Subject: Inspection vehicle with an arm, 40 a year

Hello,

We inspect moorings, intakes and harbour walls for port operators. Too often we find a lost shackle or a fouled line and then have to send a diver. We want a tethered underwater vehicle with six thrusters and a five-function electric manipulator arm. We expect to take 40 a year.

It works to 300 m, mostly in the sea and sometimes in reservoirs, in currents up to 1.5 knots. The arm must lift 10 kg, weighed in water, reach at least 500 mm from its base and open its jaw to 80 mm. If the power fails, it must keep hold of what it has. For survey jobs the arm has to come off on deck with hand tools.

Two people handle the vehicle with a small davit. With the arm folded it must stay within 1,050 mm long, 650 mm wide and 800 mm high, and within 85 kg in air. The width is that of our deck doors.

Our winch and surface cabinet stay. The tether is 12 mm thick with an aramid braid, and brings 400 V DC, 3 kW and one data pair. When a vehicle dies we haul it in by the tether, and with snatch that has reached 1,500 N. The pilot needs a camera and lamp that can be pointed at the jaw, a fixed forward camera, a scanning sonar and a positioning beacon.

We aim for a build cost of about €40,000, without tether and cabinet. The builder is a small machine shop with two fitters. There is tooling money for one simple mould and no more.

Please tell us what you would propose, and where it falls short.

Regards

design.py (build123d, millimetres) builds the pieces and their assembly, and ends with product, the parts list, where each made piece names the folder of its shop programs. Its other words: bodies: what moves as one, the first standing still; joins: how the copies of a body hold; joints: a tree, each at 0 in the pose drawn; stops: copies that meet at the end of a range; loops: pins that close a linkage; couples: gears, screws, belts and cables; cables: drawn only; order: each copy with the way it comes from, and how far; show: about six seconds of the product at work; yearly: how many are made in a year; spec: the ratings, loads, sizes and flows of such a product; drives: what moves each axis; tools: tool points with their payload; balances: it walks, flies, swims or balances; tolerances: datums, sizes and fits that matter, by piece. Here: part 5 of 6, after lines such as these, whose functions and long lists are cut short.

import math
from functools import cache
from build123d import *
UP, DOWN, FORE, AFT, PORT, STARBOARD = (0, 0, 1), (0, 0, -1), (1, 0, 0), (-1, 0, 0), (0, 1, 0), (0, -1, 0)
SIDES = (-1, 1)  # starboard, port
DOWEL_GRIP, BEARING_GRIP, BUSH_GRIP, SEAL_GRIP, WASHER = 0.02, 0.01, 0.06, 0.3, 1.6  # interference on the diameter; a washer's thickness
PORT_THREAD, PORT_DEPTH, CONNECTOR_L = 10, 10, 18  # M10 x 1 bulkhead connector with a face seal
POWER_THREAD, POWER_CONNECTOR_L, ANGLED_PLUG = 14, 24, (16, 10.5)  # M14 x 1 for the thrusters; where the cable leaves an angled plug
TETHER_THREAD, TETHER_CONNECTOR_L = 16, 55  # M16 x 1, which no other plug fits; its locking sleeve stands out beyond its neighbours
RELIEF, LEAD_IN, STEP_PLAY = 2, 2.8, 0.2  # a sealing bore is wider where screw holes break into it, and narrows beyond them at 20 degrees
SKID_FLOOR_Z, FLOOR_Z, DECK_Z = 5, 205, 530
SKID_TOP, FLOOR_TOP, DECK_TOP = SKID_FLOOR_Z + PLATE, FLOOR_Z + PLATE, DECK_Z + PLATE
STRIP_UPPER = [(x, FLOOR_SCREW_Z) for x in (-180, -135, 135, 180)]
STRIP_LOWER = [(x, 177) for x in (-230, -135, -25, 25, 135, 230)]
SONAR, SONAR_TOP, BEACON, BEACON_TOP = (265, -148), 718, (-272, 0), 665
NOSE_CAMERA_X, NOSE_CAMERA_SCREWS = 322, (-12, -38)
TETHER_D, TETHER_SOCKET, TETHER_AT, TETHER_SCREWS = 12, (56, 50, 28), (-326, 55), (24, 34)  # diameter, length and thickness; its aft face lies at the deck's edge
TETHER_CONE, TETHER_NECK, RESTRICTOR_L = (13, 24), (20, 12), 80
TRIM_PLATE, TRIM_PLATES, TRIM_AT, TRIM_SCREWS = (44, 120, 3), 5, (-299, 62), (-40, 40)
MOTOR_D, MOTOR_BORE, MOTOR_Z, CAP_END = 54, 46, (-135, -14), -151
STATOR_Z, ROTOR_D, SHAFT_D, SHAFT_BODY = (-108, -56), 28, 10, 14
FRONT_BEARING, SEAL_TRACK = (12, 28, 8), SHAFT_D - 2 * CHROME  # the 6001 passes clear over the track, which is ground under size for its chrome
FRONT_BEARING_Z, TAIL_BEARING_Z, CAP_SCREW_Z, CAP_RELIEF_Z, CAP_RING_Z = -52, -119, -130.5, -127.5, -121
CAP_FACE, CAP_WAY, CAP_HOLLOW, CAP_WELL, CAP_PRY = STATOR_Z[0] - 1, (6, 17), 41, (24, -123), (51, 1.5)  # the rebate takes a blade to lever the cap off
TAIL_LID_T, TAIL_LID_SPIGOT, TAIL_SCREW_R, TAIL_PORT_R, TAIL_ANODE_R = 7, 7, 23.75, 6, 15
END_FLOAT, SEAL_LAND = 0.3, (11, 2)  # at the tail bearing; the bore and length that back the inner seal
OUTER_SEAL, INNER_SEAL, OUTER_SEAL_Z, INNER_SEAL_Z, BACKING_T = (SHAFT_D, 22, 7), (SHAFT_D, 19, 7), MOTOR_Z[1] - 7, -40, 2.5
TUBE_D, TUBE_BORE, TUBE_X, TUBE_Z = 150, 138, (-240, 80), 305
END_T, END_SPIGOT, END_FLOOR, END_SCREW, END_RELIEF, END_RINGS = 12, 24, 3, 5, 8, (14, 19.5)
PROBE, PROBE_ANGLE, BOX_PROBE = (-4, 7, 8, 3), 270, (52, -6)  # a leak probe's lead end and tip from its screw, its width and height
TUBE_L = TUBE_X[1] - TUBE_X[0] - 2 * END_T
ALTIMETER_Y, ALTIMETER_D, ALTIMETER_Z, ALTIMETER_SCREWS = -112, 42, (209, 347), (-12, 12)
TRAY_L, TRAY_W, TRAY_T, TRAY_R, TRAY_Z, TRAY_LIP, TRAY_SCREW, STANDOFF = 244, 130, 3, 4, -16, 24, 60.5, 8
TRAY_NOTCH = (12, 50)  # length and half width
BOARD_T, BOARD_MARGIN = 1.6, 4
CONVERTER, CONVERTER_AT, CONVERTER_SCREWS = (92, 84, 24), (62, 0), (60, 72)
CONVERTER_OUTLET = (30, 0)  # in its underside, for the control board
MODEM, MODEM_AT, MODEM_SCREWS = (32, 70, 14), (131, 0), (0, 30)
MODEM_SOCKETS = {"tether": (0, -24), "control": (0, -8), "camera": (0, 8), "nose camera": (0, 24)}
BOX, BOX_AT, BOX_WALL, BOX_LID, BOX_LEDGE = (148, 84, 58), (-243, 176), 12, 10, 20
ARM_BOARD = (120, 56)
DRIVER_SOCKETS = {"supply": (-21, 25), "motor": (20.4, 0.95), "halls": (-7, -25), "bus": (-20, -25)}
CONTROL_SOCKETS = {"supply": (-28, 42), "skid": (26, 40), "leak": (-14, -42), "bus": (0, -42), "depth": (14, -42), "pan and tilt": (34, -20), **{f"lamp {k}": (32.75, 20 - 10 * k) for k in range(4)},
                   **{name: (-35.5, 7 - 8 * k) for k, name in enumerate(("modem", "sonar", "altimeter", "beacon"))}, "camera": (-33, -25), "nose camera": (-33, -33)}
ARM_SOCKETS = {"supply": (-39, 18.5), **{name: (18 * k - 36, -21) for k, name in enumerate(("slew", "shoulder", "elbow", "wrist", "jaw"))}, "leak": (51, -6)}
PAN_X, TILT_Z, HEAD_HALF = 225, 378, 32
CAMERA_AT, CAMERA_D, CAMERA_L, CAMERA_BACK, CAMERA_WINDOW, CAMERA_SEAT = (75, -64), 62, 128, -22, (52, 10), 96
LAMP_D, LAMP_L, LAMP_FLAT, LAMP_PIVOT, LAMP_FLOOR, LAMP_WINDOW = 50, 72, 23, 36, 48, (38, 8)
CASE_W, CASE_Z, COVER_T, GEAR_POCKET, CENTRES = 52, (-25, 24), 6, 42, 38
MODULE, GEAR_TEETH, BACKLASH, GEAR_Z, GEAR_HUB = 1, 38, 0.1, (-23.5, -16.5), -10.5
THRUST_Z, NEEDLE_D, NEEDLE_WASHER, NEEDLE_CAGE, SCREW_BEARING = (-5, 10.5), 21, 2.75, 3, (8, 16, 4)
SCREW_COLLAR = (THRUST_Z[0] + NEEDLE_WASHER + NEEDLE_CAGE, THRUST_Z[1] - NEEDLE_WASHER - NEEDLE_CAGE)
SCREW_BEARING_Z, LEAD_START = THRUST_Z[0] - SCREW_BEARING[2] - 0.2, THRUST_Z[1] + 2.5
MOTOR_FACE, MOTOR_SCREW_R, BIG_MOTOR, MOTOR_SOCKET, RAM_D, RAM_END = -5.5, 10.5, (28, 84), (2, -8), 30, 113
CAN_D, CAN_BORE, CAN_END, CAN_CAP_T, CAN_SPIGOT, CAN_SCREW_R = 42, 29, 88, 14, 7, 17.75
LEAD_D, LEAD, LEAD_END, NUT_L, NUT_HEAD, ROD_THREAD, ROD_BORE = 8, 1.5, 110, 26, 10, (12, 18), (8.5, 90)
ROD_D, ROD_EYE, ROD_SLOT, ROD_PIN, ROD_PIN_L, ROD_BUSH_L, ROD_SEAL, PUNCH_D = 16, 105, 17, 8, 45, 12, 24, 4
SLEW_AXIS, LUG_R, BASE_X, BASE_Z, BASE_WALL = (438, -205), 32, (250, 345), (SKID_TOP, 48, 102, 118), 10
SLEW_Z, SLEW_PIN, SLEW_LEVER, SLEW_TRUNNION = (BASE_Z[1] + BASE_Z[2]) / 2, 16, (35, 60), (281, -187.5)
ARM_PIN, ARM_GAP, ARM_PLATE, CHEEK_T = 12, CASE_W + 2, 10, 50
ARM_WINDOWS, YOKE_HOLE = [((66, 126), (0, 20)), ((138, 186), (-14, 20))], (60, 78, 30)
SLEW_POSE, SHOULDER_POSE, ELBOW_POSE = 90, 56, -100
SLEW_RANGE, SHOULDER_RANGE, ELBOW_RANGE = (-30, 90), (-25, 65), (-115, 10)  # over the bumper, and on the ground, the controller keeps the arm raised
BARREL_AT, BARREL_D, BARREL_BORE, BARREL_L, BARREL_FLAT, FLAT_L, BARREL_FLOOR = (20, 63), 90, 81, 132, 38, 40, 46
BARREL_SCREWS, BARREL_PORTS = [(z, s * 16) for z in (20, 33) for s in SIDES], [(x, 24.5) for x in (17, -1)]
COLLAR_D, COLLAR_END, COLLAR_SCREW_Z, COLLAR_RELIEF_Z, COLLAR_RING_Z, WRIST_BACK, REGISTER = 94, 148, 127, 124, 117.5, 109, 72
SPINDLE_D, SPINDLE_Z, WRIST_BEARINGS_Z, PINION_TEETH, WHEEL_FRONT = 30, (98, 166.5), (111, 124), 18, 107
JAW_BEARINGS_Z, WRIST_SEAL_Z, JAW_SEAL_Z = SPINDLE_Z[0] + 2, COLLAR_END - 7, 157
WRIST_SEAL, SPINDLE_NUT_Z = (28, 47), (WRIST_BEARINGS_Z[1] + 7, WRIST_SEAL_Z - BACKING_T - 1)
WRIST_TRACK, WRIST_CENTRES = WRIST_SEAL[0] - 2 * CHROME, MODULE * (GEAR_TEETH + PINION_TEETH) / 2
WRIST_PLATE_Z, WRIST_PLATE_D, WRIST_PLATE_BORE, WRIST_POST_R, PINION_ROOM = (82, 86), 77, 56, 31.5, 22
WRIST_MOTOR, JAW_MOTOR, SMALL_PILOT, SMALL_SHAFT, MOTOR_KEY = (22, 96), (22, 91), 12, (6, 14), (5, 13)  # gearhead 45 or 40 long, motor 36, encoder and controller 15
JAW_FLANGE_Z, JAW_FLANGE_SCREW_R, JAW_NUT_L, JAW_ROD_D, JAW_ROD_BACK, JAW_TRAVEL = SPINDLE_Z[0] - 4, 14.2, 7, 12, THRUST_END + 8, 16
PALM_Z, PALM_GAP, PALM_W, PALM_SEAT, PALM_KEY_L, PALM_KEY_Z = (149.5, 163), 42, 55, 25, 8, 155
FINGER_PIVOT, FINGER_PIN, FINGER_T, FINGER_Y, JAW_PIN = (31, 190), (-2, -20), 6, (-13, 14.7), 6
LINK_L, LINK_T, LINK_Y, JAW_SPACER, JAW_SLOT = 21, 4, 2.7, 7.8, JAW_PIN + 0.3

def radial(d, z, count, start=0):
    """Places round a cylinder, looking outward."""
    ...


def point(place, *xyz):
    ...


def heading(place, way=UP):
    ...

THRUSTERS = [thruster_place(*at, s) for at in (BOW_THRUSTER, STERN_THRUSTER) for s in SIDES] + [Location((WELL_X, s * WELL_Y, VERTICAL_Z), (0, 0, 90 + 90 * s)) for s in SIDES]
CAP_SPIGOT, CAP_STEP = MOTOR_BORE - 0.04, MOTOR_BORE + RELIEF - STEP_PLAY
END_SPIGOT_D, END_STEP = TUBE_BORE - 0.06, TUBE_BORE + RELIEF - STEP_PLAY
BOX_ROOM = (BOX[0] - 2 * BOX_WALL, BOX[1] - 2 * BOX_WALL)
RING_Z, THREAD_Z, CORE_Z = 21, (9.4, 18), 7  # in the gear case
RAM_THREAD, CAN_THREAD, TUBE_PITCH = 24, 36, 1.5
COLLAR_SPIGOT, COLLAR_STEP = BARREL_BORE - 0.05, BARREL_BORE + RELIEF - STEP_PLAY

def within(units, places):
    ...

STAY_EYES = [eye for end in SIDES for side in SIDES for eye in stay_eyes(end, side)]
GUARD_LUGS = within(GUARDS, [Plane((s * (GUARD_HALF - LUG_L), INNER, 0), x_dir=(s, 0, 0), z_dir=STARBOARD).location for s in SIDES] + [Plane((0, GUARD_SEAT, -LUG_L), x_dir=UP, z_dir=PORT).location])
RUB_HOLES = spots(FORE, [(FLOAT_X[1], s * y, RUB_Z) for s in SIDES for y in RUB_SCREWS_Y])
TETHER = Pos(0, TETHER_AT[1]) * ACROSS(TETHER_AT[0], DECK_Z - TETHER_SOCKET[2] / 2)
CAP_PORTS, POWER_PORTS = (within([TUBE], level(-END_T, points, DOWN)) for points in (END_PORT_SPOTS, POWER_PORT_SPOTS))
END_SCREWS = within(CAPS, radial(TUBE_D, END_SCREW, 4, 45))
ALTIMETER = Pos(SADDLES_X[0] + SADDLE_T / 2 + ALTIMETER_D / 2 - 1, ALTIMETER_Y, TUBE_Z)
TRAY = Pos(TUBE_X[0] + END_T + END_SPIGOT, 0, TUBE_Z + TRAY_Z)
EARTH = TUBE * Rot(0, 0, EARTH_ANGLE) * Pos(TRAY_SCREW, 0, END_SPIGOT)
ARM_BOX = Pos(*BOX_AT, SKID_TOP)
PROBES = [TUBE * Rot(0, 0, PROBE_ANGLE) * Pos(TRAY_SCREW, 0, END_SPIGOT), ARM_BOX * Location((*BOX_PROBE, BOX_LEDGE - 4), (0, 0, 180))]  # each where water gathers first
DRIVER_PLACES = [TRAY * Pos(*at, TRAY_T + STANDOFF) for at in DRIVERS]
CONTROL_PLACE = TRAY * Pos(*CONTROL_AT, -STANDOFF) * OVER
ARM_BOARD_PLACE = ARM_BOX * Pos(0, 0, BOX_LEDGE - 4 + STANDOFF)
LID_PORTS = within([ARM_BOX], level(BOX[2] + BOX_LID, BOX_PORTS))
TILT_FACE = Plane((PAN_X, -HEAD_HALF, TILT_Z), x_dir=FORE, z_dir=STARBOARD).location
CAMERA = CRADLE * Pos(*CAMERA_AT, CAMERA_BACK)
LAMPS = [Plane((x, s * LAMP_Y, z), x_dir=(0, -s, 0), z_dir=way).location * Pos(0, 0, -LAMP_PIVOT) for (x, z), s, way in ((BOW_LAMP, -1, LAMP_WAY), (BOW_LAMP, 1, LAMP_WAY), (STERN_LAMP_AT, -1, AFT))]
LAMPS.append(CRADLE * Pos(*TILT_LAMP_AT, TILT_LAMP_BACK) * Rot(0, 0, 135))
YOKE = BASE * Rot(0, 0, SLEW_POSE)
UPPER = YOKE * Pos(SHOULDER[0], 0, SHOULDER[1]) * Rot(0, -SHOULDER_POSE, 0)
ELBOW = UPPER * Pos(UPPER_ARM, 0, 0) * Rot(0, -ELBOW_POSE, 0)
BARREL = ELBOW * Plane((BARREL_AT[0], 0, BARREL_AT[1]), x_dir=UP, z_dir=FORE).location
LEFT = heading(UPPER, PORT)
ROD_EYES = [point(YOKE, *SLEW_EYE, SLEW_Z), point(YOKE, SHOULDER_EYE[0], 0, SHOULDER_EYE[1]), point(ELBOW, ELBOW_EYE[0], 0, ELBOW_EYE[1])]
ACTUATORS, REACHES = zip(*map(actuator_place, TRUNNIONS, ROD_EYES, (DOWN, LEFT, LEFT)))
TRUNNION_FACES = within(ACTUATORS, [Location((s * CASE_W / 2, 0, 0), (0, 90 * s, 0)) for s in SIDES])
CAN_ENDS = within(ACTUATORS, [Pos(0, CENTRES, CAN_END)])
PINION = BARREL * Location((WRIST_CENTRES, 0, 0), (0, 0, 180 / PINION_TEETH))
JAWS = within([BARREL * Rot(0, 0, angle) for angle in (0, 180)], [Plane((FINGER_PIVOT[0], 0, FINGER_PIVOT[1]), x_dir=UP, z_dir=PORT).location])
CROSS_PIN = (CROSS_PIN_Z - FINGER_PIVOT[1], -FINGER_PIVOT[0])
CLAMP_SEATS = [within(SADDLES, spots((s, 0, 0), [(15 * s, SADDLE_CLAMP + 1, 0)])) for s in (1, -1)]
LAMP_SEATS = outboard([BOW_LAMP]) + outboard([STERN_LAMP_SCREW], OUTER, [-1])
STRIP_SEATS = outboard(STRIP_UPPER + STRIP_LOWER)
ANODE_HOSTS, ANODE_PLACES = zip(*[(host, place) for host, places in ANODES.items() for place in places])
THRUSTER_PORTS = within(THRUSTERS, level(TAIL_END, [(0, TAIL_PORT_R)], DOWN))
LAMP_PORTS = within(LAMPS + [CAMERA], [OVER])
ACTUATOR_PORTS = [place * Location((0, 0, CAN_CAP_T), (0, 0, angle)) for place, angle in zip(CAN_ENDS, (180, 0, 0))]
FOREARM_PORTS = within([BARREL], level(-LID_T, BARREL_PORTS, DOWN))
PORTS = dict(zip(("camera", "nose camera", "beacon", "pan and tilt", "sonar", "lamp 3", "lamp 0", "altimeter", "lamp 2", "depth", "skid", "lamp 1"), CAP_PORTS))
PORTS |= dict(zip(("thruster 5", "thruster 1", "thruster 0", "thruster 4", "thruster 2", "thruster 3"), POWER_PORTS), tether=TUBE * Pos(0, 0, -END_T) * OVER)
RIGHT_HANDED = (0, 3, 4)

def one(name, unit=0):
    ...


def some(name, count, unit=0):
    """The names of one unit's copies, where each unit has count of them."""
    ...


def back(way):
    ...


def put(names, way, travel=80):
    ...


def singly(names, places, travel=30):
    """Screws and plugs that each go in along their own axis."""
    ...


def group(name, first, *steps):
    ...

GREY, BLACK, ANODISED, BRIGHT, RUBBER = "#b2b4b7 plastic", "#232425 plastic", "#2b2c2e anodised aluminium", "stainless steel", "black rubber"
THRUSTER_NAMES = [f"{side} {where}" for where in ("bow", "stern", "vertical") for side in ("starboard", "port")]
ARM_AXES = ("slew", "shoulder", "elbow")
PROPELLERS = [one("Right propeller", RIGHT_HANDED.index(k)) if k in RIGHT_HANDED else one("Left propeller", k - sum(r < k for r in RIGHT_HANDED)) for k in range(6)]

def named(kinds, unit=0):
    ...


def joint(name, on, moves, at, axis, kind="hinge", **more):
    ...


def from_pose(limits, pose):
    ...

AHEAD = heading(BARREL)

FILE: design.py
JOINTS = [
    *[joint(f"{name} thruster", "frame", f"{name} propeller", place.position, heading(place)) for name, place in zip(THRUSTER_NAMES, THRUSTERS)],
    # Each of these two runs its whole range with the other at 0. Looking up, the controller narrows the pan to keep the camera off the bow thrusters:
    # to 45 degrees each way at a tilt of 30, and to 5 at 60. While the arm is stowed it ends the pan at 35 degrees to starboard
    joint("pan", "frame", "pan head", (PAN_X, 0, DECK_Z - 40), UP, range=[-60, 60]),
    joint("tilt", "pan head", "tilt head", TILT_FACE.position, STARBOARD, range=[-60, 60]),
    joint("slew", "frame", "yoke", (*SLEW_AXIS, SLEW_Z), UP, range=from_pose(SLEW_RANGE, SLEW_POSE)),
    joint("shoulder", "yoke", "upper arm", UPPER.position, -LEFT, range=from_pose(SHOULDER_RANGE, SHOULDER_POSE)),
    joint("elbow", "upper arm", "forearm", ELBOW.position, -LEFT, range=from_pose(ELBOW_RANGE, ELBOW_POSE)),
    joint("wrist", "forearm", "hand", point(BARREL, 0, 0, COLLAR_RING_Z), AHEAD),
    joint("wrist pinion", "forearm", "wrist pinion", point(PINION, 0, 0, WHEEL_FRONT), AHEAD),
    joint("jaw", "hand", "jaw rod", point(BARREL, 0, 0, COLLAR_END), AHEAD, "slide", range=[0, JAW_TRAVEL]),
    joint("jaw screw", "hand", "jaw screw", point(BARREL, 0, 0, JAW_BEARINGS_Z + 7), AHEAD),
]
LOOPS, COUPLES = [], [
    {"follows": "wrist pinion", "drive": "wrist", "ratio": -GEAR_TEETH / PINION_TEETH, "between": ["Wrist pinion-1", "Wrist spindle-1"]},
    {"follows": "jaw screw", "drive": "jaw", "ratio": -360 / LEAD, "between": ["Jaw screw-1", "Jaw rod-1"]}]
for name, place in zip(("upper", "lower"), JAWS):
    JOINTS += [joint(f"{name} finger", "hand", f"{name} finger", place.position, heading(place)), joint(f"{name} link", "jaw rod", f"{name} link", point(place, *CROSS_PIN, LINK_Y + LINK_T / 2), heading(place))]
    LOOPS.append({"between": [f"{name} link", f"{name} finger"], "at": list(point(place, *FINGER_PIN, LINK_Y + LINK_T / 2)), "axis": list(heading(place))})
for k, (name, place, carrier, worked) in enumerate(zip(ARM_AXES, ACTUATORS, ("frame", "upper arm", "upper arm"), ("yoke", "yoke", "forearm"))):
    JOINTS += [joint(f"{name} trunnion", carrier, f"{name} actuator", place.position, heading(place, FORE)),
               joint(f"{name} rod", f"{name} actuator", f"{name} rod", point(place, 0, 0, RAM_END - 8), heading(place), "slide"),
               joint(f"{name} screw", f"{name} actuator", f"{name} screw", point(place, 0, 0, SCREW_BEARING_Z + SCREW_BEARING[2] / 2), heading(place)),
               joint(f"{name} motor", f"{name} actuator", f"{name} motor", point(place, 0, CENTRES, MOTOR_FACE), heading(place))]
    LOOPS.append({"between": [f"{name} rod", worked], "at": list(ROD_EYES[k]), "axis": list(heading(place, FORE))})
    COUPLES += [{"follows": f"{name} screw", "drive": f"{name} rod", "ratio": -360 / LEAD, "between": named("Lead screw, Lead nut", k)},
                {"follows": f"{name} motor", "drive": f"{name} screw", "ratio": -1, "between": [one("Actuator gear", 3 + k), one("Actuator gear", k)]}]


def each(count, how, *pairs):
    """The same joins in each of several units."""
    return [[one(a, k), one(b, k), how] for k in range(count) for a, b in pairs]


def onto(name, how, others):
    return [[other, name, how] for other in others]


FOAM_INSERTS = {name: some("Trim float insert", 13)[first:last] for name, first, last in (("Trim float-1", 0, 2), ("Trim float-2", 2, 4), ("Floor float-1", 4, 7), ("Deck float-1", 7, 10), ("Deck float-2", 10, 13))}
STRIP_PLATES = [plate for side, skid in (("Side plate-1", "Starboard skid side-1"), ("Side plate-2", "Port skid side-1")) for plate in len(STRIP_UPPER) * [side] + len(STRIP_LOWER) * [skid]]

# Threads in metal get medium threadlocker, and pins that are pressed in where the sea reaches get retaining compound; neither is listed
JOINS = [
    *onto("Float-1", "glue", some("Float insert", 8)), *[join for name, inserts in FOAM_INSERTS.items() for join in onto(name, "glue", inserts)], *each(2, "glue", ("Gap pad", "Heat shoe")),
    *[[one("Strip insert", k), plate, "press"] for k, plate in enumerate(STRIP_PLATES)], *each(1, "tie", ("Pan head tie", "Pan body"), ("Floor tie", "Floor"), ("Yoke tie", "Yoke")),
    *each(2, "weld", ("Short guard bar", "Guard"), ("Long guard bar", "Guard")), *[join for k in range(2) for join in onto(one("Guard", k), "weld", some("Guard lug", 3, k))],
    *each(3, "glue", ("Lead nut", "Actuator rod")), *each(1, "glue", ("Jaw nut", "Jaw screw"), ("Wrist pinion", "Wrist gearmotor shaft")),  # strong threadlocker; retaining compound beside the key
    *each(6, "glue", ("Thruster stator", "Thruster housing"), ("Thruster rotor", "Thruster shaft")), *each(6, "clamp", ("Pylon", "Thruster housing")),
    *each(6, "press", ("Front bearing inner ring", "Thruster shaft"), ("Tail bearing inner ring", "Thruster shaft"), ("Front bearing outer ring", "Thruster housing"), ("Thruster shaft seal", "Thruster housing"),
          ("Thruster inner seal", "Thruster housing"), ("Drive pin", "Thruster shaft")),
    *onto("Electronics tube-1", "clamp", some("Saddle", 2)), *onto("Cradle-1", "clamp", ["Camera housing-1", "Lamp housing-4"]), *each(4, "snap", ("Lamp circlip", "Lamp housing")),
    *each(3, "press", ("Rod seal", "Ram tube"), ("Rod eye bush", "Actuator rod"), ("Screw bearing outer ring", "Gear case")),
    *each(3, "glue", ("Actuator gear", "Lead screw")), *[[one("Actuator gear", 3 + k), one("Actuator gearmotor shaft", k), "glue"] for k in range(3)],
    *[join for k in range(3) for join in onto(one("Gear case", k), "press", some("Trunnion bush", 2, k))],
    *[[pin, holder, "press"] for pin, holder in zip(some("Trunnion pin", 6), ["Base top-1", "Base foot-1"] + 2 * some("Arm plate", 2))],
    *onto("Yoke-1", "press", some("Slew bush", 2) + some("Arm bush", 2) + some("Rod pin", 2)), *onto("Elbow bracket-1", "press", some("Arm bush", 2, 1) + ["Rod pin-3"]),
    *onto("Wrist housing-1", "press", named("Wrist seal, Pinion bush") + some("Wrist bearing outer ring", 2)), *each(1, "press", ("Wrist bearing inner ring", "Wrist spindle"), ("Jaw rod seal", "Wrist spindle"), ("Cross pin", "Jaw rod")),
    *onto("Base wall-1", "press", some("Base dowel", 4)), *[join for k in range(2) for join in onto(one("Arm plate", k), "press", some("Web dowel", 2, k))], *onto("Palm-1", "press", some("Palm bush", 4)),
    *onto("Tether socket-1", "glue", named("Tether potting, Bend restrictor")),
    *[join for k in range(2) for pin in named("Finger pin, Finger pivot", k) for join in onto(pin, "press", some("Finger", 2, k))],
]


def both_rings(name, k):
    return [one(f"{name} {part} ring", k) for part in ("inner", "outer")]


def anodes_on(host, travel=20):
    return [put(name, heading(place), travel) for k, place in enumerate(ANODE_PLACES) if ANODE_HOSTS[k] == host for name in named("Anode, Anode screw", k)]


def inserts_in(*plates):
    return [put(one("Strip insert", k), heading(STRIP_SEATS[k]), 20) for k, plate in enumerate(STRIP_PLATES) if plate in plates]


def thruster_steps(k):
    place, n = THRUSTERS[k], lambda name: one(name, k)
    out, tail = heading(place), back(heading(place))
    return [
        group(f"rotor {k}", n("Thruster shaft"), put(n("Thruster rotor"), tail), put(both_rings("Front bearing", k), out, 100), put(both_rings("Tail bearing", k), tail, 20)),
        group(f"cap {k}", n("Thruster cap"), put(n("Thruster O-ring"), out, 20)),
        group(f"lid {k}", n("Thruster lid"), put(n("Thruster lid O-ring"), out, 15), put(n("Thruster connector"), tail, 25), *anodes_on(n("Thruster lid"))),
        group(f"thruster {k}", n("Thruster housing"), put(n("Thruster stator"), tail, 90), put(f"@rotor {k}", tail, 180),
              *[put(name, out, 80) for name in named("Thruster inner seal, Thruster backing ring, Thruster shaft seal", k)], *[put(name, heading(place, PORT), 20) for name in named("Oil screw washer, Oil screw", k)],
              put(n("Pylon"), out, 140), put(n("Pylon clamp screw"), heading(place, FORE), 30), put(f"@cap {k}", tail, 40), *singly(some("Thruster cap screw", 3, k), within([place], radial(MOTOR_D, 0, 3, 30))),
              put(f"@lid {k}", tail, 20), put(some("Thruster lid screw", 3, k), tail, 20),
              put(n("Drive pin"), heading(place, FORE), 40), put(n("Nozzle"), out, 100), *singly(some("Nozzle screw", 3, k), within([place], radial(MOTOR_D, 0, 3, 90)), 15),
              put(PROPELLERS[k], out), put(n("Spinner"), out, 30), put(n("Spinner set screw"), heading(place, PORT), 20))]


def lamp_steps(k):
    out = heading(LAMPS[k])
    return group(f"lamp {k}", one("Lamp housing", k), put(one("Lamp connector", k), back(out), 20), put(one("LED module", k), out, 40), put(some("LED module screw", 2, k), out, 40),
                 *[put(name, out, 20) for name in named("Lamp O-ring, Lamp window, Lamp circlip", k)])


def actuator_steps(k):
    place, n = ACTUATORS[k], lambda name: one(name, k)
    out, tail, across = heading(place), back(heading(place)), heading(place, FORE)
    return [
        group(f"ram tube {k}", n("Ram tube"), put(n("Ram tube O-ring"), tail, 30), put(n("Rod seal"), out, 15)),
        group(f"motor can {k}", n("Motor can"), put(n("Motor can O-ring"), tail, 30)),
        group(f"can cap {k}", n("Can cap"), put(n("Can cap O-ring"), tail, 15), put(n("Actuator connector"), out, 20)),
        group(f"ram {k}", n("Lead screw"), put([one(f"Needle bearing {part}", 2 * k) for part in ("cage", "washer")], tail, 40), put([one(f"Needle bearing {part}", 2 * k + 1) for part in ("cage", "washer")], out, 115),
              put(n("Lead nut"), out, 100), put(n("Actuator rod"), out, 100), put(n("Rod eye bush"), across, 20)),
        group(f"actuator {k}", n("Gear case"), *singly(some("Trunnion bush", 2, k), TRUNNION_FACES[2 * k:], 15), put(both_rings("Screw bearing", k), out, 45),
              put(named("Actuator gearmotor, Actuator gearmotor shaft", k), out, 60), put(some("Gearmotor screw", 3, k), tail, 40),
              put(f"@motor can {k}", out, 90), put(f"@can cap {k}", out, 20), put(some("Can cap screw", 3, k), out, 30), put(f"@ram {k}", out, 60), put(f"@ram tube {k}", out, 220),
              {"put": [n("Gear key")], "path": [list(5 * heading(place, PORT)), list(20 * tail)]}, put(n("Actuator gear"), tail, 30), put(one("Actuator gear", 3 + k), tail, 30),
              put(n("Gear cover O-ring"), tail, 10), put(n("Gear cover"), tail, 20), put(some("Gear cover screw", 4, k), tail, 20),
              *[put(some(name, 2, k), heading(place, PORT), 20) for name in ("Grease screw washer", "Grease screw")], *anodes_on(n("Gear case")))]


def finger_steps(k):
    way = heading(JAWS[k])
    return group(f"finger {k}", one("Finger pin", k), put(one("Jaw link", k), back(way), 30), put(one("Finger", 2 * k), back(way), 15), put(one("Finger", 2 * k + 1), way, 15))


def both_ways(name, count, way, travel=50):
    """Half of the copies come from the one side, half from the other."""
    return [put(some(name, count, 0), back(way), travel), put(some(name, count, 1), way, travel)]


BEHIND, FOREARM_UP, SIDEWAYS = back(AHEAD), heading(ELBOW), heading(JAWS[0])
ORDER = [
    *[step for k in range(6) for step in thruster_steps(k)], *[lamp_steps(k) for k in range(4)], *[step for k in range(3) for step in actuator_steps(k)], *[finger_steps(k) for k in range(2)],
    *[group(f"stay {k}", one("Stay", k), *[put(one("Stay eye", 2 * k + end), heading(STAY_EYES[2 * k + end], AFT), 30) for end in (0, 1)]) for k in range(4)],
    *[group(f"guard {k}", one("Guard", k), put(named("Short guard bar, Long guard bar", k), UP, 20), *[put(name, back(heading(lug)), 10) for name, lug in zip(some("Guard lug", 3, k), GUARD_LUGS[3 * k:])]) for k in range(2)],
    group("stern cap", "End cap-1", put(some("End cap O-ring", 2), FORE, 30), put("Port O-ring-1", AFT, 10), put("Tether connector-1", AFT, 20), put(some("Power connector", 6), AFT, 20), put(some("Housing connector", 11) + ["Depth sensor-1"], AFT, 20),
          *anodes_on("End cap-1"), put("Leak probe-1", FORE, 10), put("Leak probe screw-1", FORE, 20), put("Tray-1", FORE, 30), put(some("Tray screw", 2), FORE, 20),
          put("Earth tag-1", FORE, 10), put("Earth screw-1", FORE, 20), put(named("Converter, Tether modem") + some("Heat shoe", 2), DOWN, 70), put(some("Module screw", 10), UP, 20), *both_ways("Gap pad", 1, STARBOARD, 10),
          put(some("Board spacer", 24), UP, 20), put(some("Board spacer", 4, 6), DOWN, 20),
          put(some("Thruster driver board", 6), UP, 20), put(some("Board screw", 24), UP, 20), put("Control board-1", DOWN, 20), put(some("Board screw", 4, 6), DOWN, 20)),
    group("bow cap", "Bow cap-1", put(some("End cap O-ring", 2, 1), AFT, 30), put("Port O-ring-2", FORE, 10), put("Vent plug-1", FORE, 20), *anodes_on("Bow cap-1")),
    group("housing", "Electronics tube-1", put("Saddle-1", AFT, 110), put("Saddle-2", FORE, 80), *singly(some("Saddle clamp washer", 4), sum(CLAMP_SEATS, []), 10),
          *singly(some("Saddle clamp screw", 2), CLAMP_SEATS[0], 60), *singly(some("Saddle clamp nut", 2), CLAMP_SEATS[1], 20),
          put("@stern cap", AFT, 290), put("@bow cap", FORE, 40), *singly(some("Bonding washer", 8), END_SCREWS, 10), *singly(some("End cap screw", 8), END_SCREWS),
          put("Altimeter-1", FORE, 20), put(some("Altimeter screw", 2), AFT, 40)),
    group("camera", "Camera housing-1", put("Lamp connector-5", AFT, 20), put("Camera module-1", FORE, 100), put(some("Camera module screw", 2), FORE, 50), *[put(name, FORE, 25) for name in named("Camera O-ring, Camera window, Camera bezel")]),
    group("cradle", "Cradle-1", put("@camera", FORE, 70), put("@lamp 3", FORE, 60), put("Cradle clamp screw-1", PORT, 30), put("Cradle clamp screw-2", STARBOARD, 30), *anodes_on("Cradle-1")),
    *[group(name.lower(), name, put(inserts, DOWN if name.startswith("Trim") else UP, 30)) for name, inserts in FOAM_INSERTS.items()],
    group("beam", "Lift beam-1", put("Lifting tab-1", UP), put(some("Tab bolt", 2), STARBOARD), *anodes_on("Lift beam-1")),
    group("tether socket", "Tether socket-1", put("Bend restrictor-1", AFT, 20), {"put": ["Tether potting-1"], "in_place": "poured"}),
    group("deck", "Deck-1", *[put(f"@deck float-{k}", DOWN, 20) for k in (1, 2)], put(some("Deck float screw", 6), UP, 40),
          put("@beam", DOWN, 170), put(some("Beam washer", 4), DOWN, 10), put(some("Beam screw", 4), DOWN),
          put(some("Pylon plate", 4), DOWN, 20), put("@tether socket", DOWN, 20), put(some("Pylon plate screw", 16) + some("Tether socket screw", 4), UP), put(some("Tether socket nut", 4), DOWN, 20),
          put(named("Sonar, Beacon, Nose camera"), UP), put(some("Sensor screw", 6) + some("Nose camera screw", 2), DOWN, 40),
          *[step for k in (4, 5) for step in (put(f"@thruster {k}", (0, SIDES[k - 4], 0), 200), put(some("Pylon screw", 2, k), (0, SIDES[k - 4], 0), 25))],
          *[step for k in range(4) for step in (put(f"@thruster {k}", DOWN, 200), put(some("Pylon screw", 2, k), DOWN, 25))],
          *[put(f"@stay {k}", DOWN, 300) for k in range(4)], *singly(some("Stay screw", 8)[1::2], STAY_EYES[1::2]),
          put(named("Pan base, Pan body, Tilt output"), DOWN), put(some("Pan base screw", 4), DOWN, 25), put(some("Pan body screw", 3), FORE, 15),
          put("@cradle", DOWN, 150), put("Tilt hub-1", STARBOARD, 15), put(some("Tilt hub screw", 2), STARBOARD, 30)),
    group("stern lamp", "Stern lamp arm-1", put("@lamp 2", PORT, 20), put("Stern lamp screw-1", STARBOARD, 40)),

    group("jaw drive", "Jaw screw-1", put(both_rings("Thrust bearing", 0), AHEAD, 50), put(both_rings("Thrust bearing", 1), AHEAD, 50), put("Jaw nut-1", AHEAD, 45), put("Jaw stop ring-1", AHEAD, 45), put("Jaw rod-1", AHEAD, 40)),
    group("spindle", "Wrist spindle-1", put("@jaw drive", BEHIND, 100), put("Jaw rod seal-1", AHEAD, 30), put("Jaw flange-1", BEHIND, 30), put(some("Jaw flange screw", 4), BEHIND, 25)),
    group("motors", "Wrist plate-1", *[put(named(f"{name} gearmotor, {name} gearmotor shaft"), BEHIND, 30) for name in ("Wrist", "Jaw")],
          put(some("Wrist gearmotor screw", 4) + some("Jaw gearmotor screw", 4), AHEAD, 40), put("Wrist pinion-1", AHEAD, 30)),
    # The spindle is pressed into the rear bearing while a sleeve backs its inner ring through the open front seat; the front bearing follows, under a ram that bears on both its rings
    group("wrist", "Wrist housing-1", put("Wrist housing O-ring-1", BEHIND, 30), put("Pinion bush-1", BEHIND, 15), put(both_rings("Wrist bearing", 0), BEHIND, 20),
          put("@spindle", BEHIND, 100), put(both_rings("Wrist bearing", 1), AHEAD, 70), put("Spindle nut-1", AHEAD, 60), put("Seal backing ring-1", AHEAD, 50), put("Wrist seal-1", AHEAD, 50), put("@motors", BEHIND, 40), put(some("Wrist plate screw", 3), BEHIND, 50)),
    group("forearm lid", "Forearm lid-1", put(some("Forearm connector", 2), BEHIND, 30)),
    group("palm", "Palm-1", *[put(one("Palm bush", k), heading(JAWS[k // 2]) * SIDES[k % 2], 10) for k in range(4)], *anodes_on("Palm-1")),
    group("forearm", "Forearm barrel-1", put("@wrist", AHEAD, 160), *singly(some("Wrist housing screw", 4), within([BARREL], radial(BARREL_D, 0, 4, 45))), put("Forearm lid O-ring-1", BEHIND, 20), put("@forearm lid", BEHIND, 30), put(some("Forearm lid screw", 4), BEHIND, 25),
          put("Palm key-1", heading(BARREL, FORE), 40), put("Palm key-2", heading(BARREL, AFT), 40), put("@palm", AHEAD, 40), put("Palm nut-1", AHEAD, 40),
          *[{"put": [f"@finger {k}"], "path": [list(4 * AHEAD), list(70 * heading(BARREL, way))]} for k, way in enumerate((FORE, AFT))],
          put("Jaw spacer-1", heading(BARREL, FORE), 30), put("Jaw spacer-2", heading(BARREL, AFT), 30), put(some("Finger pivot", 2), SIDEWAYS), put("Cross pin-1", SIDEWAYS, 60),
          put("Elbow bracket-1", back(FOREARM_UP), 60), put(some("Elbow bracket screw", 4), back(FOREARM_UP), 35), put("Arm bush-3", -LEFT, 25), put("Arm bush-4", LEFT, 25), *anodes_on("Elbow bracket-1")),
    group("yoke", "Yoke-1", *both_ways("Slew bush", 1, UP, 25), *both_ways("Arm bush", 1, LEFT, 25), put("@actuator 0", AFT, 60), put("Rod pin-1", UP, 60), *anodes_on("Yoke-1")),
    group("right plate", "Arm plate-1", put(some("Web dowel", 2), -LEFT, 30), *anodes_on("Arm plate-1")),
    group("upper arm", "Arm plate-2", put(some("Web dowel", 2, 1), LEFT, 30), put("Arm web-1", -LEFT, 20), put(some("Arm web screw", 2, 1), LEFT, 30), put(["Trunnion pin-4", "Trunnion pin-6"], LEFT, 30), put("@actuator 1", -LEFT, 70), put("@actuator 2", -LEFT, 70),
          put("@right plate", -LEFT, 30), put(some("Arm web screw", 2), -LEFT, 30), put(["Trunnion pin-3", "Trunnion pin-5"], -LEFT, 30)),
    group("bumper", "Bumper-1", put(some("Bumper plug", 2), AFT, 70)),
    group("arm", "Base wall-1", put(some("Base dowel", 4), STARBOARD, 30), put(named("Base foot, Base top"), PORT, 30), put(some("Base wall screw", 6), STARBOARD, 30), *anodes_on("Base foot-1"),
          put("@yoke", PORT, 130), put("Slew pin-1", UP, 130), put("Slew pin set screw-1", FORE, 30),
          put("Trunnion pin-1", UP, 60), put("Trunnion pin-2", DOWN, 50), put("Base float-1", UP, 40), put(some("Base float washer", 2), UP, 20), put(some("Base float screw", 2), UP, 45),
          put("@upper arm", heading(UPPER, FORE), 120), put(["Arm pin-1", "Rod pin-2"], -LEFT, 90),
          put("@forearm", heading(UPPER, FORE), 120), put(["Arm pin-2", "Rod pin-3"], -LEFT, 90), put("Right cheek-1", -LEFT, 30), put("Left cheek-1", heading(UPPER, PORT), 10),
          *both_ways("Cheek washer", 4, LEFT, 15), *both_ways("Cheek screw", 4, LEFT, 60)),
    group("arm box lid", "Arm box lid-1", put(some("Arm box connector", 6), UP, 25)),
    group("arm box", "Arm box-1", put("Leak probe-2", UP, 50), put("Leak probe screw-2", UP, 50), put(some("Board spacer", 4, 7), UP, 40), put("Arm board-1", UP, 40), put(some("Board screw", 4, 7), UP, 40), put("Arm box O-ring-1", UP, 10), put("@arm box lid", UP, 20),
          put(some("Arm box lid screw", 6), UP, 25)),
    group("skid", "Skid floor-1", put("Starboard skid side-1", STARBOARD, 30), put("Port skid side-1", PORT, 30), *both_ways("Skid screw", 6, PORT), *inserts_in("Starboard skid side-1", "Port skid side-1"),
          put("@bumper", FORE, 150), *both_ways("Bumper bolt", 2, PORT), put("Trim weight-1", UP), put("@arm box", UP), put("@arm", UP, 260),
          put(some("Skid floor bolt", 4) + some("Arm box screw", 2), DOWN, 40), put(some("Base bolt", 4), STARBOARD, 40),
          put(some("Trim plate screw", 2), DOWN, 60), *[put(name, UP, 45) for name in some("Trim plate", TRIM_PLATES)], put(some("Trim plate nut", 2), UP, 25)),

    group("float", "Float-1", *singly(some("Float insert", 8), RUB_HOLES + GUARD_LUGS[2::3])),

    group("vehicle", "Floor-1", put(some("Floor washer", 18), DOWN, 10), put("@floor float-1", DOWN, 20), put(some("Floor washer", 3, 6), UP, 10), put(some("Trim bar screw", 11)[8:], UP, 45),
          put(some("Stay rail", 2), UP), put(some("Rail screw", 6), DOWN, 40), put("@housing", UP, 100), put(some("Saddle screw", 4), DOWN, 40),
          put("@deck", UP, 450), *singly(some("Stay screw", 8)[::2], STAY_EYES[::2]), put(some("Ballast bar", 2), AFT, 120), *[put(f"@trim float-{k}", FORE, 240) for k in (1, 2)], put(some("Trim bar screw", 8), DOWN, 40),
          put("Side plate-1", STARBOARD, 30), put("Side plate-2", PORT, 30), *both_ways("Floor screw", 4, PORT), *both_ways("Deck screw", 6, PORT), *inserts_in(*some("Side plate", 2)),
          *singly(some("Lamp washer", 3), LAMP_SEATS, 10), *[step for k, s in enumerate(SIDES) for step in (put(one("Lamp post", k), FORE, 60), put(f"@lamp {k}", FORE, 120), put(one("Lamp post screw", k), (0, s, 0), 60))],
          put("@stern lamp", AFT, 120), put("Stern lamp arm screw-1", STARBOARD, 40),
          put("@float", UP, 220), put(some("Float washer", 4), UP), put(some("Float bolt", 4), UP, 130), put(some("Rubbing strip", 2), FORE, 20), put(some("Rubbing strip screw", 6), FORE, 40),
          put("@guard 0", UP), put("@guard 1", UP), *singly(some("Guard screw", 6), GUARD_LUGS, 20)),
    {"put": ["@skid"]}, put("@vehicle", UP, 300), *both_ways("Joining strip", 1, PORT, 20), *both_ways("Joining strip screw", 10, PORT, 25),
    *[{"put": [name], "in_place": "tied"} for name in named("Pan head tie, Floor tie, Yoke tie")],
]

# Supply and signals
# 400 V 7.5 A   from the surface by the tether. Its strength member is potted in the socket under the deck, and a slack tail goes on to the stern cap's middle connector,
#               which differs from the thrusters' in size and gender. The tether stays on its socket, and comes off with it by four screws.
#               The stop button at the surface opens the tether's contactor and so cuts all drives; a breaker and an insulation monitor there guard the line.
#               Its earth core ends on a screw of its own in the stern cap. Four screws in bare threads, on serrated washers and bare spot faces, bond each cap to the tube:
#               earth and anodes serve all three, and each housing is tested to 0.1 ohm. The arm's screws lock themselves, so it needs no brakes.
# 48 V 62 A     from the converter: 9 A to each thruster driver board and 11 A to the control board, each behind a 15 A fuse. The controller holds the sum to 62 A.
#               Control board: 7 A to the arm board by the one skid cable, 2.6 A to the four lamps and the pan and tilt unit.
# 12 V 3 A      from the control board, each outlet behind a fuse of its own: sonar 1.5 A; modem, altimeter, beacon and both cameras 0.5 A.
#               The other boards make their own 12 V, and all their own 3.3 V.
# Thrusters     each on its own driver board, three phases of 1.5 mm2 and the Hall sensors in one cable. The phases carry 9 A, and 18 A for a second at peak torque, through
#               plugs for 18 A on the board and 25 A in the bulkheads. CAN and the run line come from the control board.
# Arm           each gear motor has its encoder and speed controller built in, and one cable from the arm board (48 V fused at 5 A or 1.5 A, and RS-485).
#               The controller holds their sum to 7 A. The jaw's motor stands in the forearm and follows the wrist turn for turn; it opens with the same torque as it closes.
# Sensors       depth on I2C; sonar, altimeter, beacon, pan and tilt on CAN. Each camera has 12 V from the control board and an Ethernet lead to the modem's switch.
#               A leak probe lies on the bottom of the tube and another under the arm board, each on its board's leak input.
# Like sockets on a board have the same supply on the same pins: the arm board's inlet and the depth sensor each have a series of their own, and the pan and tilt unit's 48 V has five ways.
# The inner leads of a bulkhead connector end in crimped contacts, which pass its hole and then click into their keyed plug. Each lid is plugged in while it lies beside its housing.
# The wet cables are moulded to their plugs and tied to the frame every 150 mm; only the ties at the moving loops are drawn

def cable(d, *way):
    """A way of corners, each rounded as far as its sides allow. A name sets the body for what follows; a span between two bodies hangs free."""
    runs = []
    for item in way:
        if isinstance(item, str):
            runs.append((item, []))
        else:
            runs[-1][1].append(Vector(item))
    through = []
    for body, corners in runs:
        sides = [b - a for a, b in zip(corners, corners[1:])]
        room = [side.length * (0.98 if k in (0, len(sides) - 1) else 0.49) for k, side in enumerate(sides)]
        stations = [(corners[0], sides[0])]
        for k, (before, after) in enumerate(zip(sides, sides[1:])):
            cut = min(room[k], room[k + 1], 6 * d * math.tan(math.radians(before.get_angle(after)) / 2) + d)
            stations += [(corners[k + 1] - before.normalized() * cut, before), (corners[k + 1] + after.normalized() * cut, after)]
        through += [[body, list(at), list(side.normalized())] for at, side in stations + [(corners[-1], sides[-1])]]
    return {"d": d, "finish": RUBBER, "through": through}


def out_of(port, length, start=CONNECTOR_L):
    return [point(port, 0, 0, start), point(port, 0, 0, start + length)]


def into(port, length, start=CONNECTOR_L):
    return out_of(port, length, start)[::-1]


def on(place, *corners):
    return [point(place, *corner) for corner in corners]


INSIDE = -6  # the inner end of a connector
UNDER_DECK, UNDER_FLOOR, PAN_TIE, TRUNK_Z = DECK_Z - 12, FLOOR_Z - 9, PAN_X - HEAD_HALF - 3, TUBE_Z + 115
TETHER_Z, ANGLED_END = TETHER.position.Z, (ANGLED_PLUG[0], 0, ANGLED_PLUG[1])


def from_housing(name, length, *corners):
    return ["frame", *out_of(PORTS[name], length, POWER_CONNECTOR_L if PORTS[name] in POWER_PORTS else CONNECTOR_L), *corners]


def over_housing(name, length, y, z, *corners):
    """Up behind the stern cap, then forward in the trunk above the housing."""
    way = from_housing(name, length)
    return [*way, (way[-1].X, y, z), *corners]


def mirror_y(side, *corners):
    return [(x, side * y, z) for x, y, z in corners]


def into_thruster(k):
    return into(THRUSTER_PORTS[k], 28, POWER_CONNECTOR_L)


WET_CABLES = [
    *[cable(8, *over_housing(f"thruster {k}", 28, 11 * s, TRUNK_Z + 12, *mirror_y(s, (100, 11, TRUNK_Z + 12), (130, 58, UNDER_DECK), (293, 58, UNDER_DECK))), *into_thruster(k)) for k, s in enumerate(SIDES)],
    *[cable(8, *from_housing(f"thruster {2 + k}", 60, (-390, 30 * s, 340)), *into_thruster(2 + k)) for k, s in enumerate(SIDES)],
    *[cable(8, *over_housing(f"thruster {4 + k}", 28, 28 * s, TRUNK_Z + 12, *mirror_y(s, (-120, 28, TRUNK_Z + 12), (-62, 95, 372))), *into_thruster(4 + k)) for k, s in enumerate(SIDES)],
    *[cable(5, *over_housing(f"lamp {k}", 18, 50 * s, TRUNK_Z, *mirror_y(s, (60, 50, TRUNK_Z), (118, 150, 285), (225, 198, 330), (236, 198, 378))), *into(LAMP_PORTS[k], 20)) for k, s in enumerate(SIDES)],
    cable(5, *from_housing("lamp 2", 20, (-278, -120, 285), (-226, -150, 322)), *into(LAMP_PORTS[2], 20)),
    *[cable(5, *over_housing(name, 18, 38 * s, TRUNK_Z, *mirror_y(s, (70, 38, TRUNK_Z), (112, 72, TRUNK_Z), (112, 72, 450))),
            "pan head", *mirror_y(s, (PAN_TIE, 12, 450), (PAN_TIE, 12, 420), (PAN_TIE - 18, 12, 420)), "tilt head", *into(port, 6))
      for name, s, port in zip(("lamp 3", "camera"), SIDES, LAMP_PORTS[3:])],  # a loop for the pan, and one for the tilt
    cable(5, *over_housing("pan and tilt", 18, -3, TRUNK_Z, (105, -3, TRUNK_Z), (116, 0, DECK_Z - 25), (PAN_X - 30, 0, DECK_Z - 25))),
    cable(5, *over_housing("sonar", 18, -20, TRUNK_Z, (110, -20, TRUNK_Z), (134, -45, 480), (215, -75, 480), (*SONAR, 480), (*SONAR, DECK_TOP - 28))),
    cable(5, *over_housing("nose camera", 18, 20, TRUNK_Z, (110, 20, TRUNK_Z), (140, 42, 500), *[(NOSE_CAMERA_X + x, y, z) for x, y, z in ((-55, 35, 500), (-55, 35, DECK_TOP + 19), (-22, 35, DECK_TOP + 19), (-22, 17, DECK_TOP + 19))])),
    cable(5, *from_housing("beacon", 18, (BEACON[0] - 4, 4, 470), (*BEACON, 490), (*BEACON, DECK_TOP - 28))),
    cable(5, *from_housing("altimeter", 36, (-294, -88, 300), (-215, -95, 380), *on(ALTIMETER, (0, 0, 75), (0, 0, ALTIMETER_Z[1] - TUBE_Z + 12)))),
    cable(7, *from_housing("skid", 50, (-308, 60, 135), (-279, 163, 135)), point(LID_PORTS[0], 0, 0, CONNECTOR_L)),
    cable(TETHER_D, "frame", *out_of(PORTS["tether"], 40, TETHER_CONNECTOR_L), (-328, -8, 455), (-228, -35, 480), (-228, TETHER_AT[1], TETHER_Z), point(TETHER, 0, 0, TETHER_SOCKET[1] - 1)),
    cable(TETHER_D, "frame", *on(TETHER, (0, 0, TETHER_SOCKET[1] - 1), (0, 0, -RESTRICTOR_L)))]


def to_arm(lane):
    """From the arm box up to the floor, and tied under it as far as the bow. Those that go on to the yoke hang there in a free loop, which slew and shoulder draw out; it is listed on the frame"""
    y = 6 * lane - 145 if lane else -165
    end = [(335, UNDER_FLOOR), (335, 160), (245, 160), (245, 118), (320, 118)] if lane else [(352, UNDER_FLOOR), (352, 170)]
    return ["frame", *out_of(LID_PORTS[lane + 1], UNDER_FLOOR - LID_PORTS[0].position.Z - CONNECTOR_L), (15, y, UNDER_FLOOR), *[(x, y, z) for x, z in end]]


def past_shoulder(lane):
    """Sliding through a loose tie on the yoke, then lying in the channel between the left cheek and the elbow's actuator."""
    y, z = ARM_GAP / 2 + (2, 7.2)[lane % 2], 38 + 3 * lane
    return [*to_arm(lane), "yoke", *on(YOKE, (40, y + 18, 103 + 3 * lane), (40, y, 103 + 3 * lane), (YOKE_HOLE[0], y, 103 + 3 * lane)), "upper arm", *on(UPPER, (50, y, z), (115, y, z + 10))]


ARM_CABLES = [
    cable(5, *to_arm(0), "slew actuator", *on(ACTUATOR_PORTS[0], (40, 0, ANGLED_PLUG[1]), ANGLED_END)),
    cable(5, *to_arm(1), "yoke", *on(YOKE, (66, 36, 96), (66, 36, 70)), "shoulder actuator", *on(ACTUATOR_PORTS[1], (34, 0, 28), (34, 0, ANGLED_PLUG[1]), ANGLED_END)),
    cable(5, *past_shoulder(2), "elbow actuator", *on(ACTUATOR_PORTS[2], (34, 0, -12), (34, 0, ANGLED_PLUG[1]), ANGLED_END)),
    *[cable(5, *past_shoulder(3 + k), "forearm", *into(port, 4)) for k, port in enumerate(FOREARM_PORTS)]]


def socket(board, sockets, name):
    return point(board, *sockets[name], BOARD_T)


def down_into(end, top):
    return [(end.X, end.Y, top), end]


def inner_end(name):
    start = point(PORTS[name], 0, 0, INSIDE)
    return ["frame", start, start + Vector(14, 0, 0)]


def over_tray(name, end):
    """From the inner end of a connector over the tray, down into a socket."""
    way = inner_end(name)
    return [*way, (TRAY.position.X + TRAY_NOTCH[0], way[-1].Y, OVER_TRAY), *down_into(end, OVER_TRAY)]


def under_tray(name, end):
    """From the inner end of a connector under the tray, up into a socket."""
    way = inner_end(name)
    return [*way, (TRAY.position.X + 4, 0.4 * way[-1].Y, UNDER_TRAY), *down_into(end, UNDER_TRAY)]


def from_converter(end, y):
    """Through the tray's notch, down into a socket."""
    start, turn_x = point(CONVERTER_END, 0, y, 0), TRAY.position.X - 2
    return ["frame", start, (turn_x, y, start.Z), (turn_x, y, OVER_TRAY - 5), *down_into(end, OVER_TRAY - 5)]


def control(name):
    return socket(CONTROL_PLACE, CONTROL_SOCKETS, name)


def modem(name):
    return point(TRAY * Pos(*MODEM_AT), *MODEM_SOCKETS[name], -MODEM[2])


def in_arm_box(port, name):
    """By way of the box's far end: long enough for the lid to lie beside it."""
    (x, y), start = ARM_SOCKETS[name], point(port, 0, 0, INSIDE)
    far = 55 if x <= 0 else -55
    return ["frame", *down_into(start, SKID_TOP + IN_BOX + 3)[::-1], *on(ARM_BOX, (far, -y, IN_BOX + 3), (far, y, IN_BOX)), *down_into(socket(ARM_BOARD_PLACE, ARM_SOCKETS, name), SKID_TOP + IN_BOX)]


def straight(d, body, place, start, end):
    return cable(d, body, *on(place, start, end))


OVER_TRAY, UNDER_TRAY, IN_BOX = TUBE_Z + 30, TUBE_Z - 50, BOX[2] - 13
BUS = [socket(DRIVER_PLACES[k], DRIVER_SOCKETS, "bus") for k in (5, 4, 2, 3, 1, 0)]
CONVERTER_END = TRAY * Pos(CONVERTER_AT[0] - CONVERTER[0] / 2, 0, -CONVERTER[2] / 2)
CAN_LOOP = [(-3, -3, CAN_CAP_T + INSIDE), (-3, -3, 2), (7.5, -3, 1), (7.5, 8, 0), (-8, 8, -1), (-8, -8, -2), (*MOTOR_SOCKET, -3), (*MOTOR_SOCKET, MOTOR_FACE + BIG_MOTOR[1] - CAN_END)]
LID_LOOPS = [[(*port, BARREL_FLOOR - 8), (*gap, BARREL_FLOOR - 8), (*gap, back - 7), (x, 0, back - 7), (x, 0, back)]  # into the window, and back between the motors
             for port, gap, x, back in zip(BARREL_PORTS, ((15, 8), (11.5, 9)), (WRIST_CENTRES, 0), (WRIST_PLATE_Z[0] - length for _, length in (WRIST_MOTOR, JAW_MOTOR)))]
HOLLOW_Z, WELL_Z = CAP_END + TAIL_LID_SPIGOT + 1.5, CAP_WELL[1] - 1.5
TAIL_LOOP = [(0, CAP_WAY[1], MOTOR_Z[0]), (0, CAP_WAY[1], HOLLOW_Z), (-17, 9, HOLLOW_Z), (-16, -9, HOLLOW_Z), (0, -9, HOLLOW_Z), (0, -9, WELL_Z), (0, TAIL_PORT_R, WELL_Z), (0, TAIL_PORT_R, CAP_END + TAIL_LID_SPIGOT)]
OUTLET, BOX_GAP = point(TRAY * Pos(*CONVERTER_AT), *CONVERTER_OUTLET, -CONVERTER[2]), (BOX_ROOM[0] + ARM_BOARD[0]) / 4
PROBE_LEADS = [point(place, PROBE[0], 0, PROBE[3] / 2) for place in PROBES]
DRY_LEADS = [
    *[cable(d, *over_tray(f"thruster {k}", socket(DRIVER_PLACES[(k + 4) % 6], DRIVER_SOCKETS, name))) for k in range(6) for d, name in ((5, "motor"), (2, "halls"))],
    *[cable(4, *from_converter(socket(board, DRIVER_SOCKETS, "supply"), SIDES[k % 2] * (8 + 5 * (k // 2)))) for k, board in enumerate(DRIVER_PLACES)],
    *[cable(4 if name == "skid" else 2, *under_tray(name, control(name))) for name in CONTROL_SOCKETS if name in PORTS],
    *[cable(3, *under_tray(name, modem(name))) for name in MODEM_SOCKETS if name in PORTS],  # the tether's data pair, and each camera's Ethernet
    cable(4, *inner_end("tether"), *on(CONVERTER_END, (-16, 0, 0), (0, 0, 0))),
    cable(2, *inner_end("tether"), *on(EARTH, (-28, 0, 1.5), (-12, 0, 1.5))) | {"finish": "green and yellow plastic"},  # the earth core
    cable(4, "frame", *down_into(OUTLET, UNDER_TRAY - 8)[::-1], *down_into(control("supply"), UNDER_TRAY)),
    cable(1.2, "frame", *down_into(PROBE_LEADS[0], UNDER_TRAY)[::-1], *down_into(control("leak"), UNDER_TRAY)),
    cable(1.2, "frame", PROBE_LEADS[1], *on(ARM_BOX, (BOX_GAP, BOX_PROBE[1], BOX_LEDGE - 4 + PROBE[3] / 2), (BOX_GAP, BOX_PROBE[1], IN_BOX - 5)), *down_into(socket(ARM_BOARD_PLACE, ARM_SOCKETS, "leak"), SKID_TOP + IN_BOX - 5)),
    cable(2, "frame", *down_into(modem("control"), UNDER_TRAY)[::-1], *down_into(control("modem"), UNDER_TRAY)),
    cable(2, "frame", *down_into(control("bus"), UNDER_TRAY + 6)[::-1], *on(TRAY, (TRAY_L + 12, 16, -24), (TRAY_L + 12, 16, 40)), *down_into(BUS[0], OVER_TRAY)),
    *[cable(2, "frame", *down_into(a, OVER_TRAY - 12)[::-1], *down_into(b, OVER_TRAY - 12)) for a, b in zip(BUS, BUS[1:])],
    *[cable(4 if name == "supply" else 3, *in_arm_box(port, name)) for port, name in zip(LID_PORTS, ARM_SOCKETS)],
    *[straight(5, "frame", place, (0, CAP_WAY[1], STATOR_Z[0]), TAIL_LOOP[0]) for place in THRUSTERS],  # the stator's lead in its sleeve
    *[cable(2, "frame", *on(place, *TAIL_LOOP)) for place in THRUSTERS],
    *[straight(3, body, place, (0, 0, -INSIDE), (0, 0, LAMP_FLOOR)) for body, place in zip(3 * ["frame"] + ["tilt head"], LAMPS)],
    straight(3, "tilt head", CAMERA, (0, 0, -INSIDE), (0, 0, CAMERA_SEAT - 50)),
    *[cable(1.5, f"{name} actuator", *on(place, *CAN_LOOP)) for name, place in zip(ARM_AXES, CAN_ENDS)],
    *[cable(1.5, "forearm", point(port, 0, 0, INSIDE), *on(BARREL, *loop)) for port, loop in zip(FOREARM_PORTS, LID_LOOPS)]]
CABLES = WET_CABLES + ARM_CABLES + DRY_LEADS


def seats(datums, *rounds, faces=(), way=1):
    """A turned piece's seats (diameter, z, fit, Ra); its datums are an end face and a round, and its faces lie within 0.05 of their place, each given as (diameter, z) on the +x or -x side."""
    return {"general": "ISO 2768-mK", "datums": [[way * d / 2, 0, z] for d, z in datums],
            "features": [{"at": [way * d / 2, 0, z], "size": fit, "ra": ra} for d, z, fit, ra in rounds] + [{"at": [way * d / 2, 0, z], "place": 0.05} for d, z in faces]}


TUBE_CAP_SEATS = seats([(END_STEP + 2, 0), (END_SPIGOT_D, END_RELIEF + 2)], (END_SPIGOT_D, END_RELIEF + 2, "h7", 1.6), (END_STEP, END_SCREW, "h8", 3.2), *[(TUBE_BORE - 4, z, "h8", 0.8) for z in END_RINGS])
GEAR_CASE_SEATS = seats([(NEEDLE_D - 3, THRUST_Z[0]), (RAM_THREAD + 2, RING_Z)], (RAM_THREAD + 2, RING_Z, "H8", 0.8), (NEEDLE_D, 0, "H8", 1.6), (SCREW_BEARING[1] - BEARING_GRIP, SCREW_BEARING_Z + 2, "H7", 0.8))
GEAR_CASE_SEATS["features"].append({"at": [CAN_THREAD / 2 + 1, CENTRES, RING_Z], "size": "H8", "ra": 0.8})
TOLERANCES = {
    # Three lengths within 0.05 and two bearings up to 0.12 narrow leave 0.15 to 0.7 of end float
    "Thruster housing": seats([(MOTOR_BORE + 5, MOTOR_Z[0]), (MOTOR_BORE, CAP_RING_Z)], (MOTOR_BORE, CAP_RING_Z, "H8", 0.8), (MOTOR_BORE + RELIEF, CAP_SCREW_Z, "H9", 3.2),
                              (FRONT_BEARING[1] - BEARING_GRIP, FRONT_BEARING_Z + 4, "H7", 0.8), (OUTER_SEAL[1], OUTER_SEAL_Z + 3.5, "H8", 0.8), (INNER_SEAL[1], INNER_SEAL_Z + 3.5, "H8", 0.8),
                              faces=[(FRONT_BEARING[1] - 2, FRONT_BEARING_Z + FRONT_BEARING[2])]),
    "Thruster cap": seats([(CAP_STEP + 2, MOTOR_Z[0]), (CAP_SPIGOT, CAP_RING_Z + 4)], (CAP_SPIGOT, CAP_RING_Z + 4, "h7", 1.6), (CAP_STEP, CAP_SCREW_Z, "h9", 3.2), (MOTOR_BORE - 3, CAP_RING_Z, "h9", 0.8),
                          (22, TAIL_BEARING_Z + 3, "H7", 0.8), (CAP_HOLLOW, CAP_END + TAIL_LID_SPIGOT / 2, "H8", 0.8), faces=[(20, TAIL_BEARING_Z - END_FLOAT)]),
    "Thruster lid": seats([(MOTOR_D - 5, 0), (CAP_HOLLOW - 0.04, 1)], (CAP_HOLLOW - 0.04, 1, "h8", 1.6), (CAP_HOLLOW - 2.5, TAIL_LID_SPIGOT / 2, "h9", 0.8)),
    "Thruster shaft": seats([(SHAFT_BODY - 1.2, FRONT_BEARING_Z), (FRONT_BEARING[0], FRONT_BEARING_Z + 4)], (FRONT_BEARING[0], FRONT_BEARING_Z + 4, "js6", 0.4), (SHAFT_D, TAIL_BEARING_Z + 3, "js6", 0.8),
                            (SEAL_TRACK, OUTER_SEAL_Z, "h7", 0.2), faces=[(SHAFT_BODY - 2, TAIL_BEARING_Z + 6)]),
    "Electronics tube": seats([(TUBE_D - 5, 0), (TUBE_BORE, END_RINGS[0])], (TUBE_BORE, END_RINGS[0], "H8", 0.8), *[(TUBE_BORE + RELIEF, z, "H9", 3.2) for z in (END_SCREW / 3, TUBE_L - END_SCREW / 3)]),
    "End cap": TUBE_CAP_SEATS, "Bow cap": TUBE_CAP_SEATS,
    "Motor can": seats([(CAN_D - 3, CAN_END), (CAN_BORE, CAN_END - 4)], (CAN_BORE, CAN_END - 4, "H8", 0.8), (37.96, CASE_Z[1] - 0.8, "h8", 1.6), (35.5, RING_Z + 0.3, "h9", 0.8)),
    "Ram tube": seats([(20, THRUST_Z[1]), (25.96, CASE_Z[1] - 0.8)], (25.96, CASE_Z[1] - 0.8, "h8", 1.6), (23.5, RING_Z + 0.3, "h9", 0.8), (ROD_D + 0.06, RAM_END - 8, "H8", 0.8), (ROD_SEAL, RAM_END - 2.5, "H8", 0.8)),
    "Gear case": GEAR_CASE_SEATS,
    "Lead screw": seats([(NEEDLE_D - 5, SCREW_COLLAR[0]), (LEAD_D, SCREW_BEARING_Z + 2)], (LEAD_D, SCREW_BEARING_Z + 2, "h7", 0.8)),
    "Can cap": seats([(CAN_D - 3, 0), (CAN_BORE - 0.04, -1)], (CAN_BORE - 0.04, -1, "h8", 1.6), (CAN_BORE - 2.5, -CAN_SPIGOT / 2, "h9", 0.8)),
    "Actuator rod": seats([(ROD_D - 1.2, 0), (ROD_D, ROD_EYE / 2)], (ROD_D, ROD_EYE / 2, "h7", 0.4)),
    "Forearm barrel": seats([(BARREL_D - 3, BARREL_L), (BARREL_BORE, COLLAR_RING_Z)], (BARREL_BORE, COLLAR_RING_Z, "H8", 0.8), (BARREL_BORE + RELIEF, COLLAR_SCREW_Z, "H9", 3.2)),
    "Wrist plate": seats([(WRIST_PLATE_BORE + 4, WRIST_BACK), (REGISTER, WRIST_BACK + 1.5)], (REGISTER, WRIST_BACK + 1.5, "H8", 1.6), (SMALL_PILOT, WRIST_PLATE_Z[0] + 2, "H7", 1.6), way=-1),
    "Wrist housing": seats([(BARREL_D - 3, BARREL_L), (COLLAR_SPIGOT, COLLAR_RING_Z + 3)], (COLLAR_SPIGOT, COLLAR_RING_Z + 3, "h7", 1.6), (COLLAR_STEP, COLLAR_SCREW_Z, "h9", 3.2), (BARREL_BORE - 3, COLLAR_RING_Z, "h9", 0.8),
                           *[(42 - BEARING_GRIP, z + 3.5, "H7", 0.8) for z in WRIST_BEARINGS_Z], (WRIST_SEAL[1], WRIST_SEAL_Z + 3.5, "H8", 0.8), (REGISTER - 0.03, WRIST_BACK + 2, "h7", 1.6)),
    "Wrist spindle": seats([(SPINDLE_D + 2, WRIST_BEARINGS_Z[0]), (SPINDLE_D, COLLAR_RING_Z)], (SPINDLE_D, COLLAR_RING_Z, "js6", 0.4), (WRIST_TRACK, WRIST_SEAL_Z + 3.5, "h7", 0.2), (22, JAW_BEARINGS_Z + 7, "H7", 0.8),
                           (PALM_SEAT - 0.02, PALM_Z[0] + 1, "h6", 0.8)),
    "together": [["Base wall", "Base foot"], ["Base wall", "Base top"], ["Arm plate", "Arm web"]]}  # their dowel holes are reamed with a bar through the pin bores


def propellers(angle):
    return {f"{name} thruster": angle if k in RIGHT_HANDED else -angle for k, name in enumerate(THRUSTER_NAMES)}
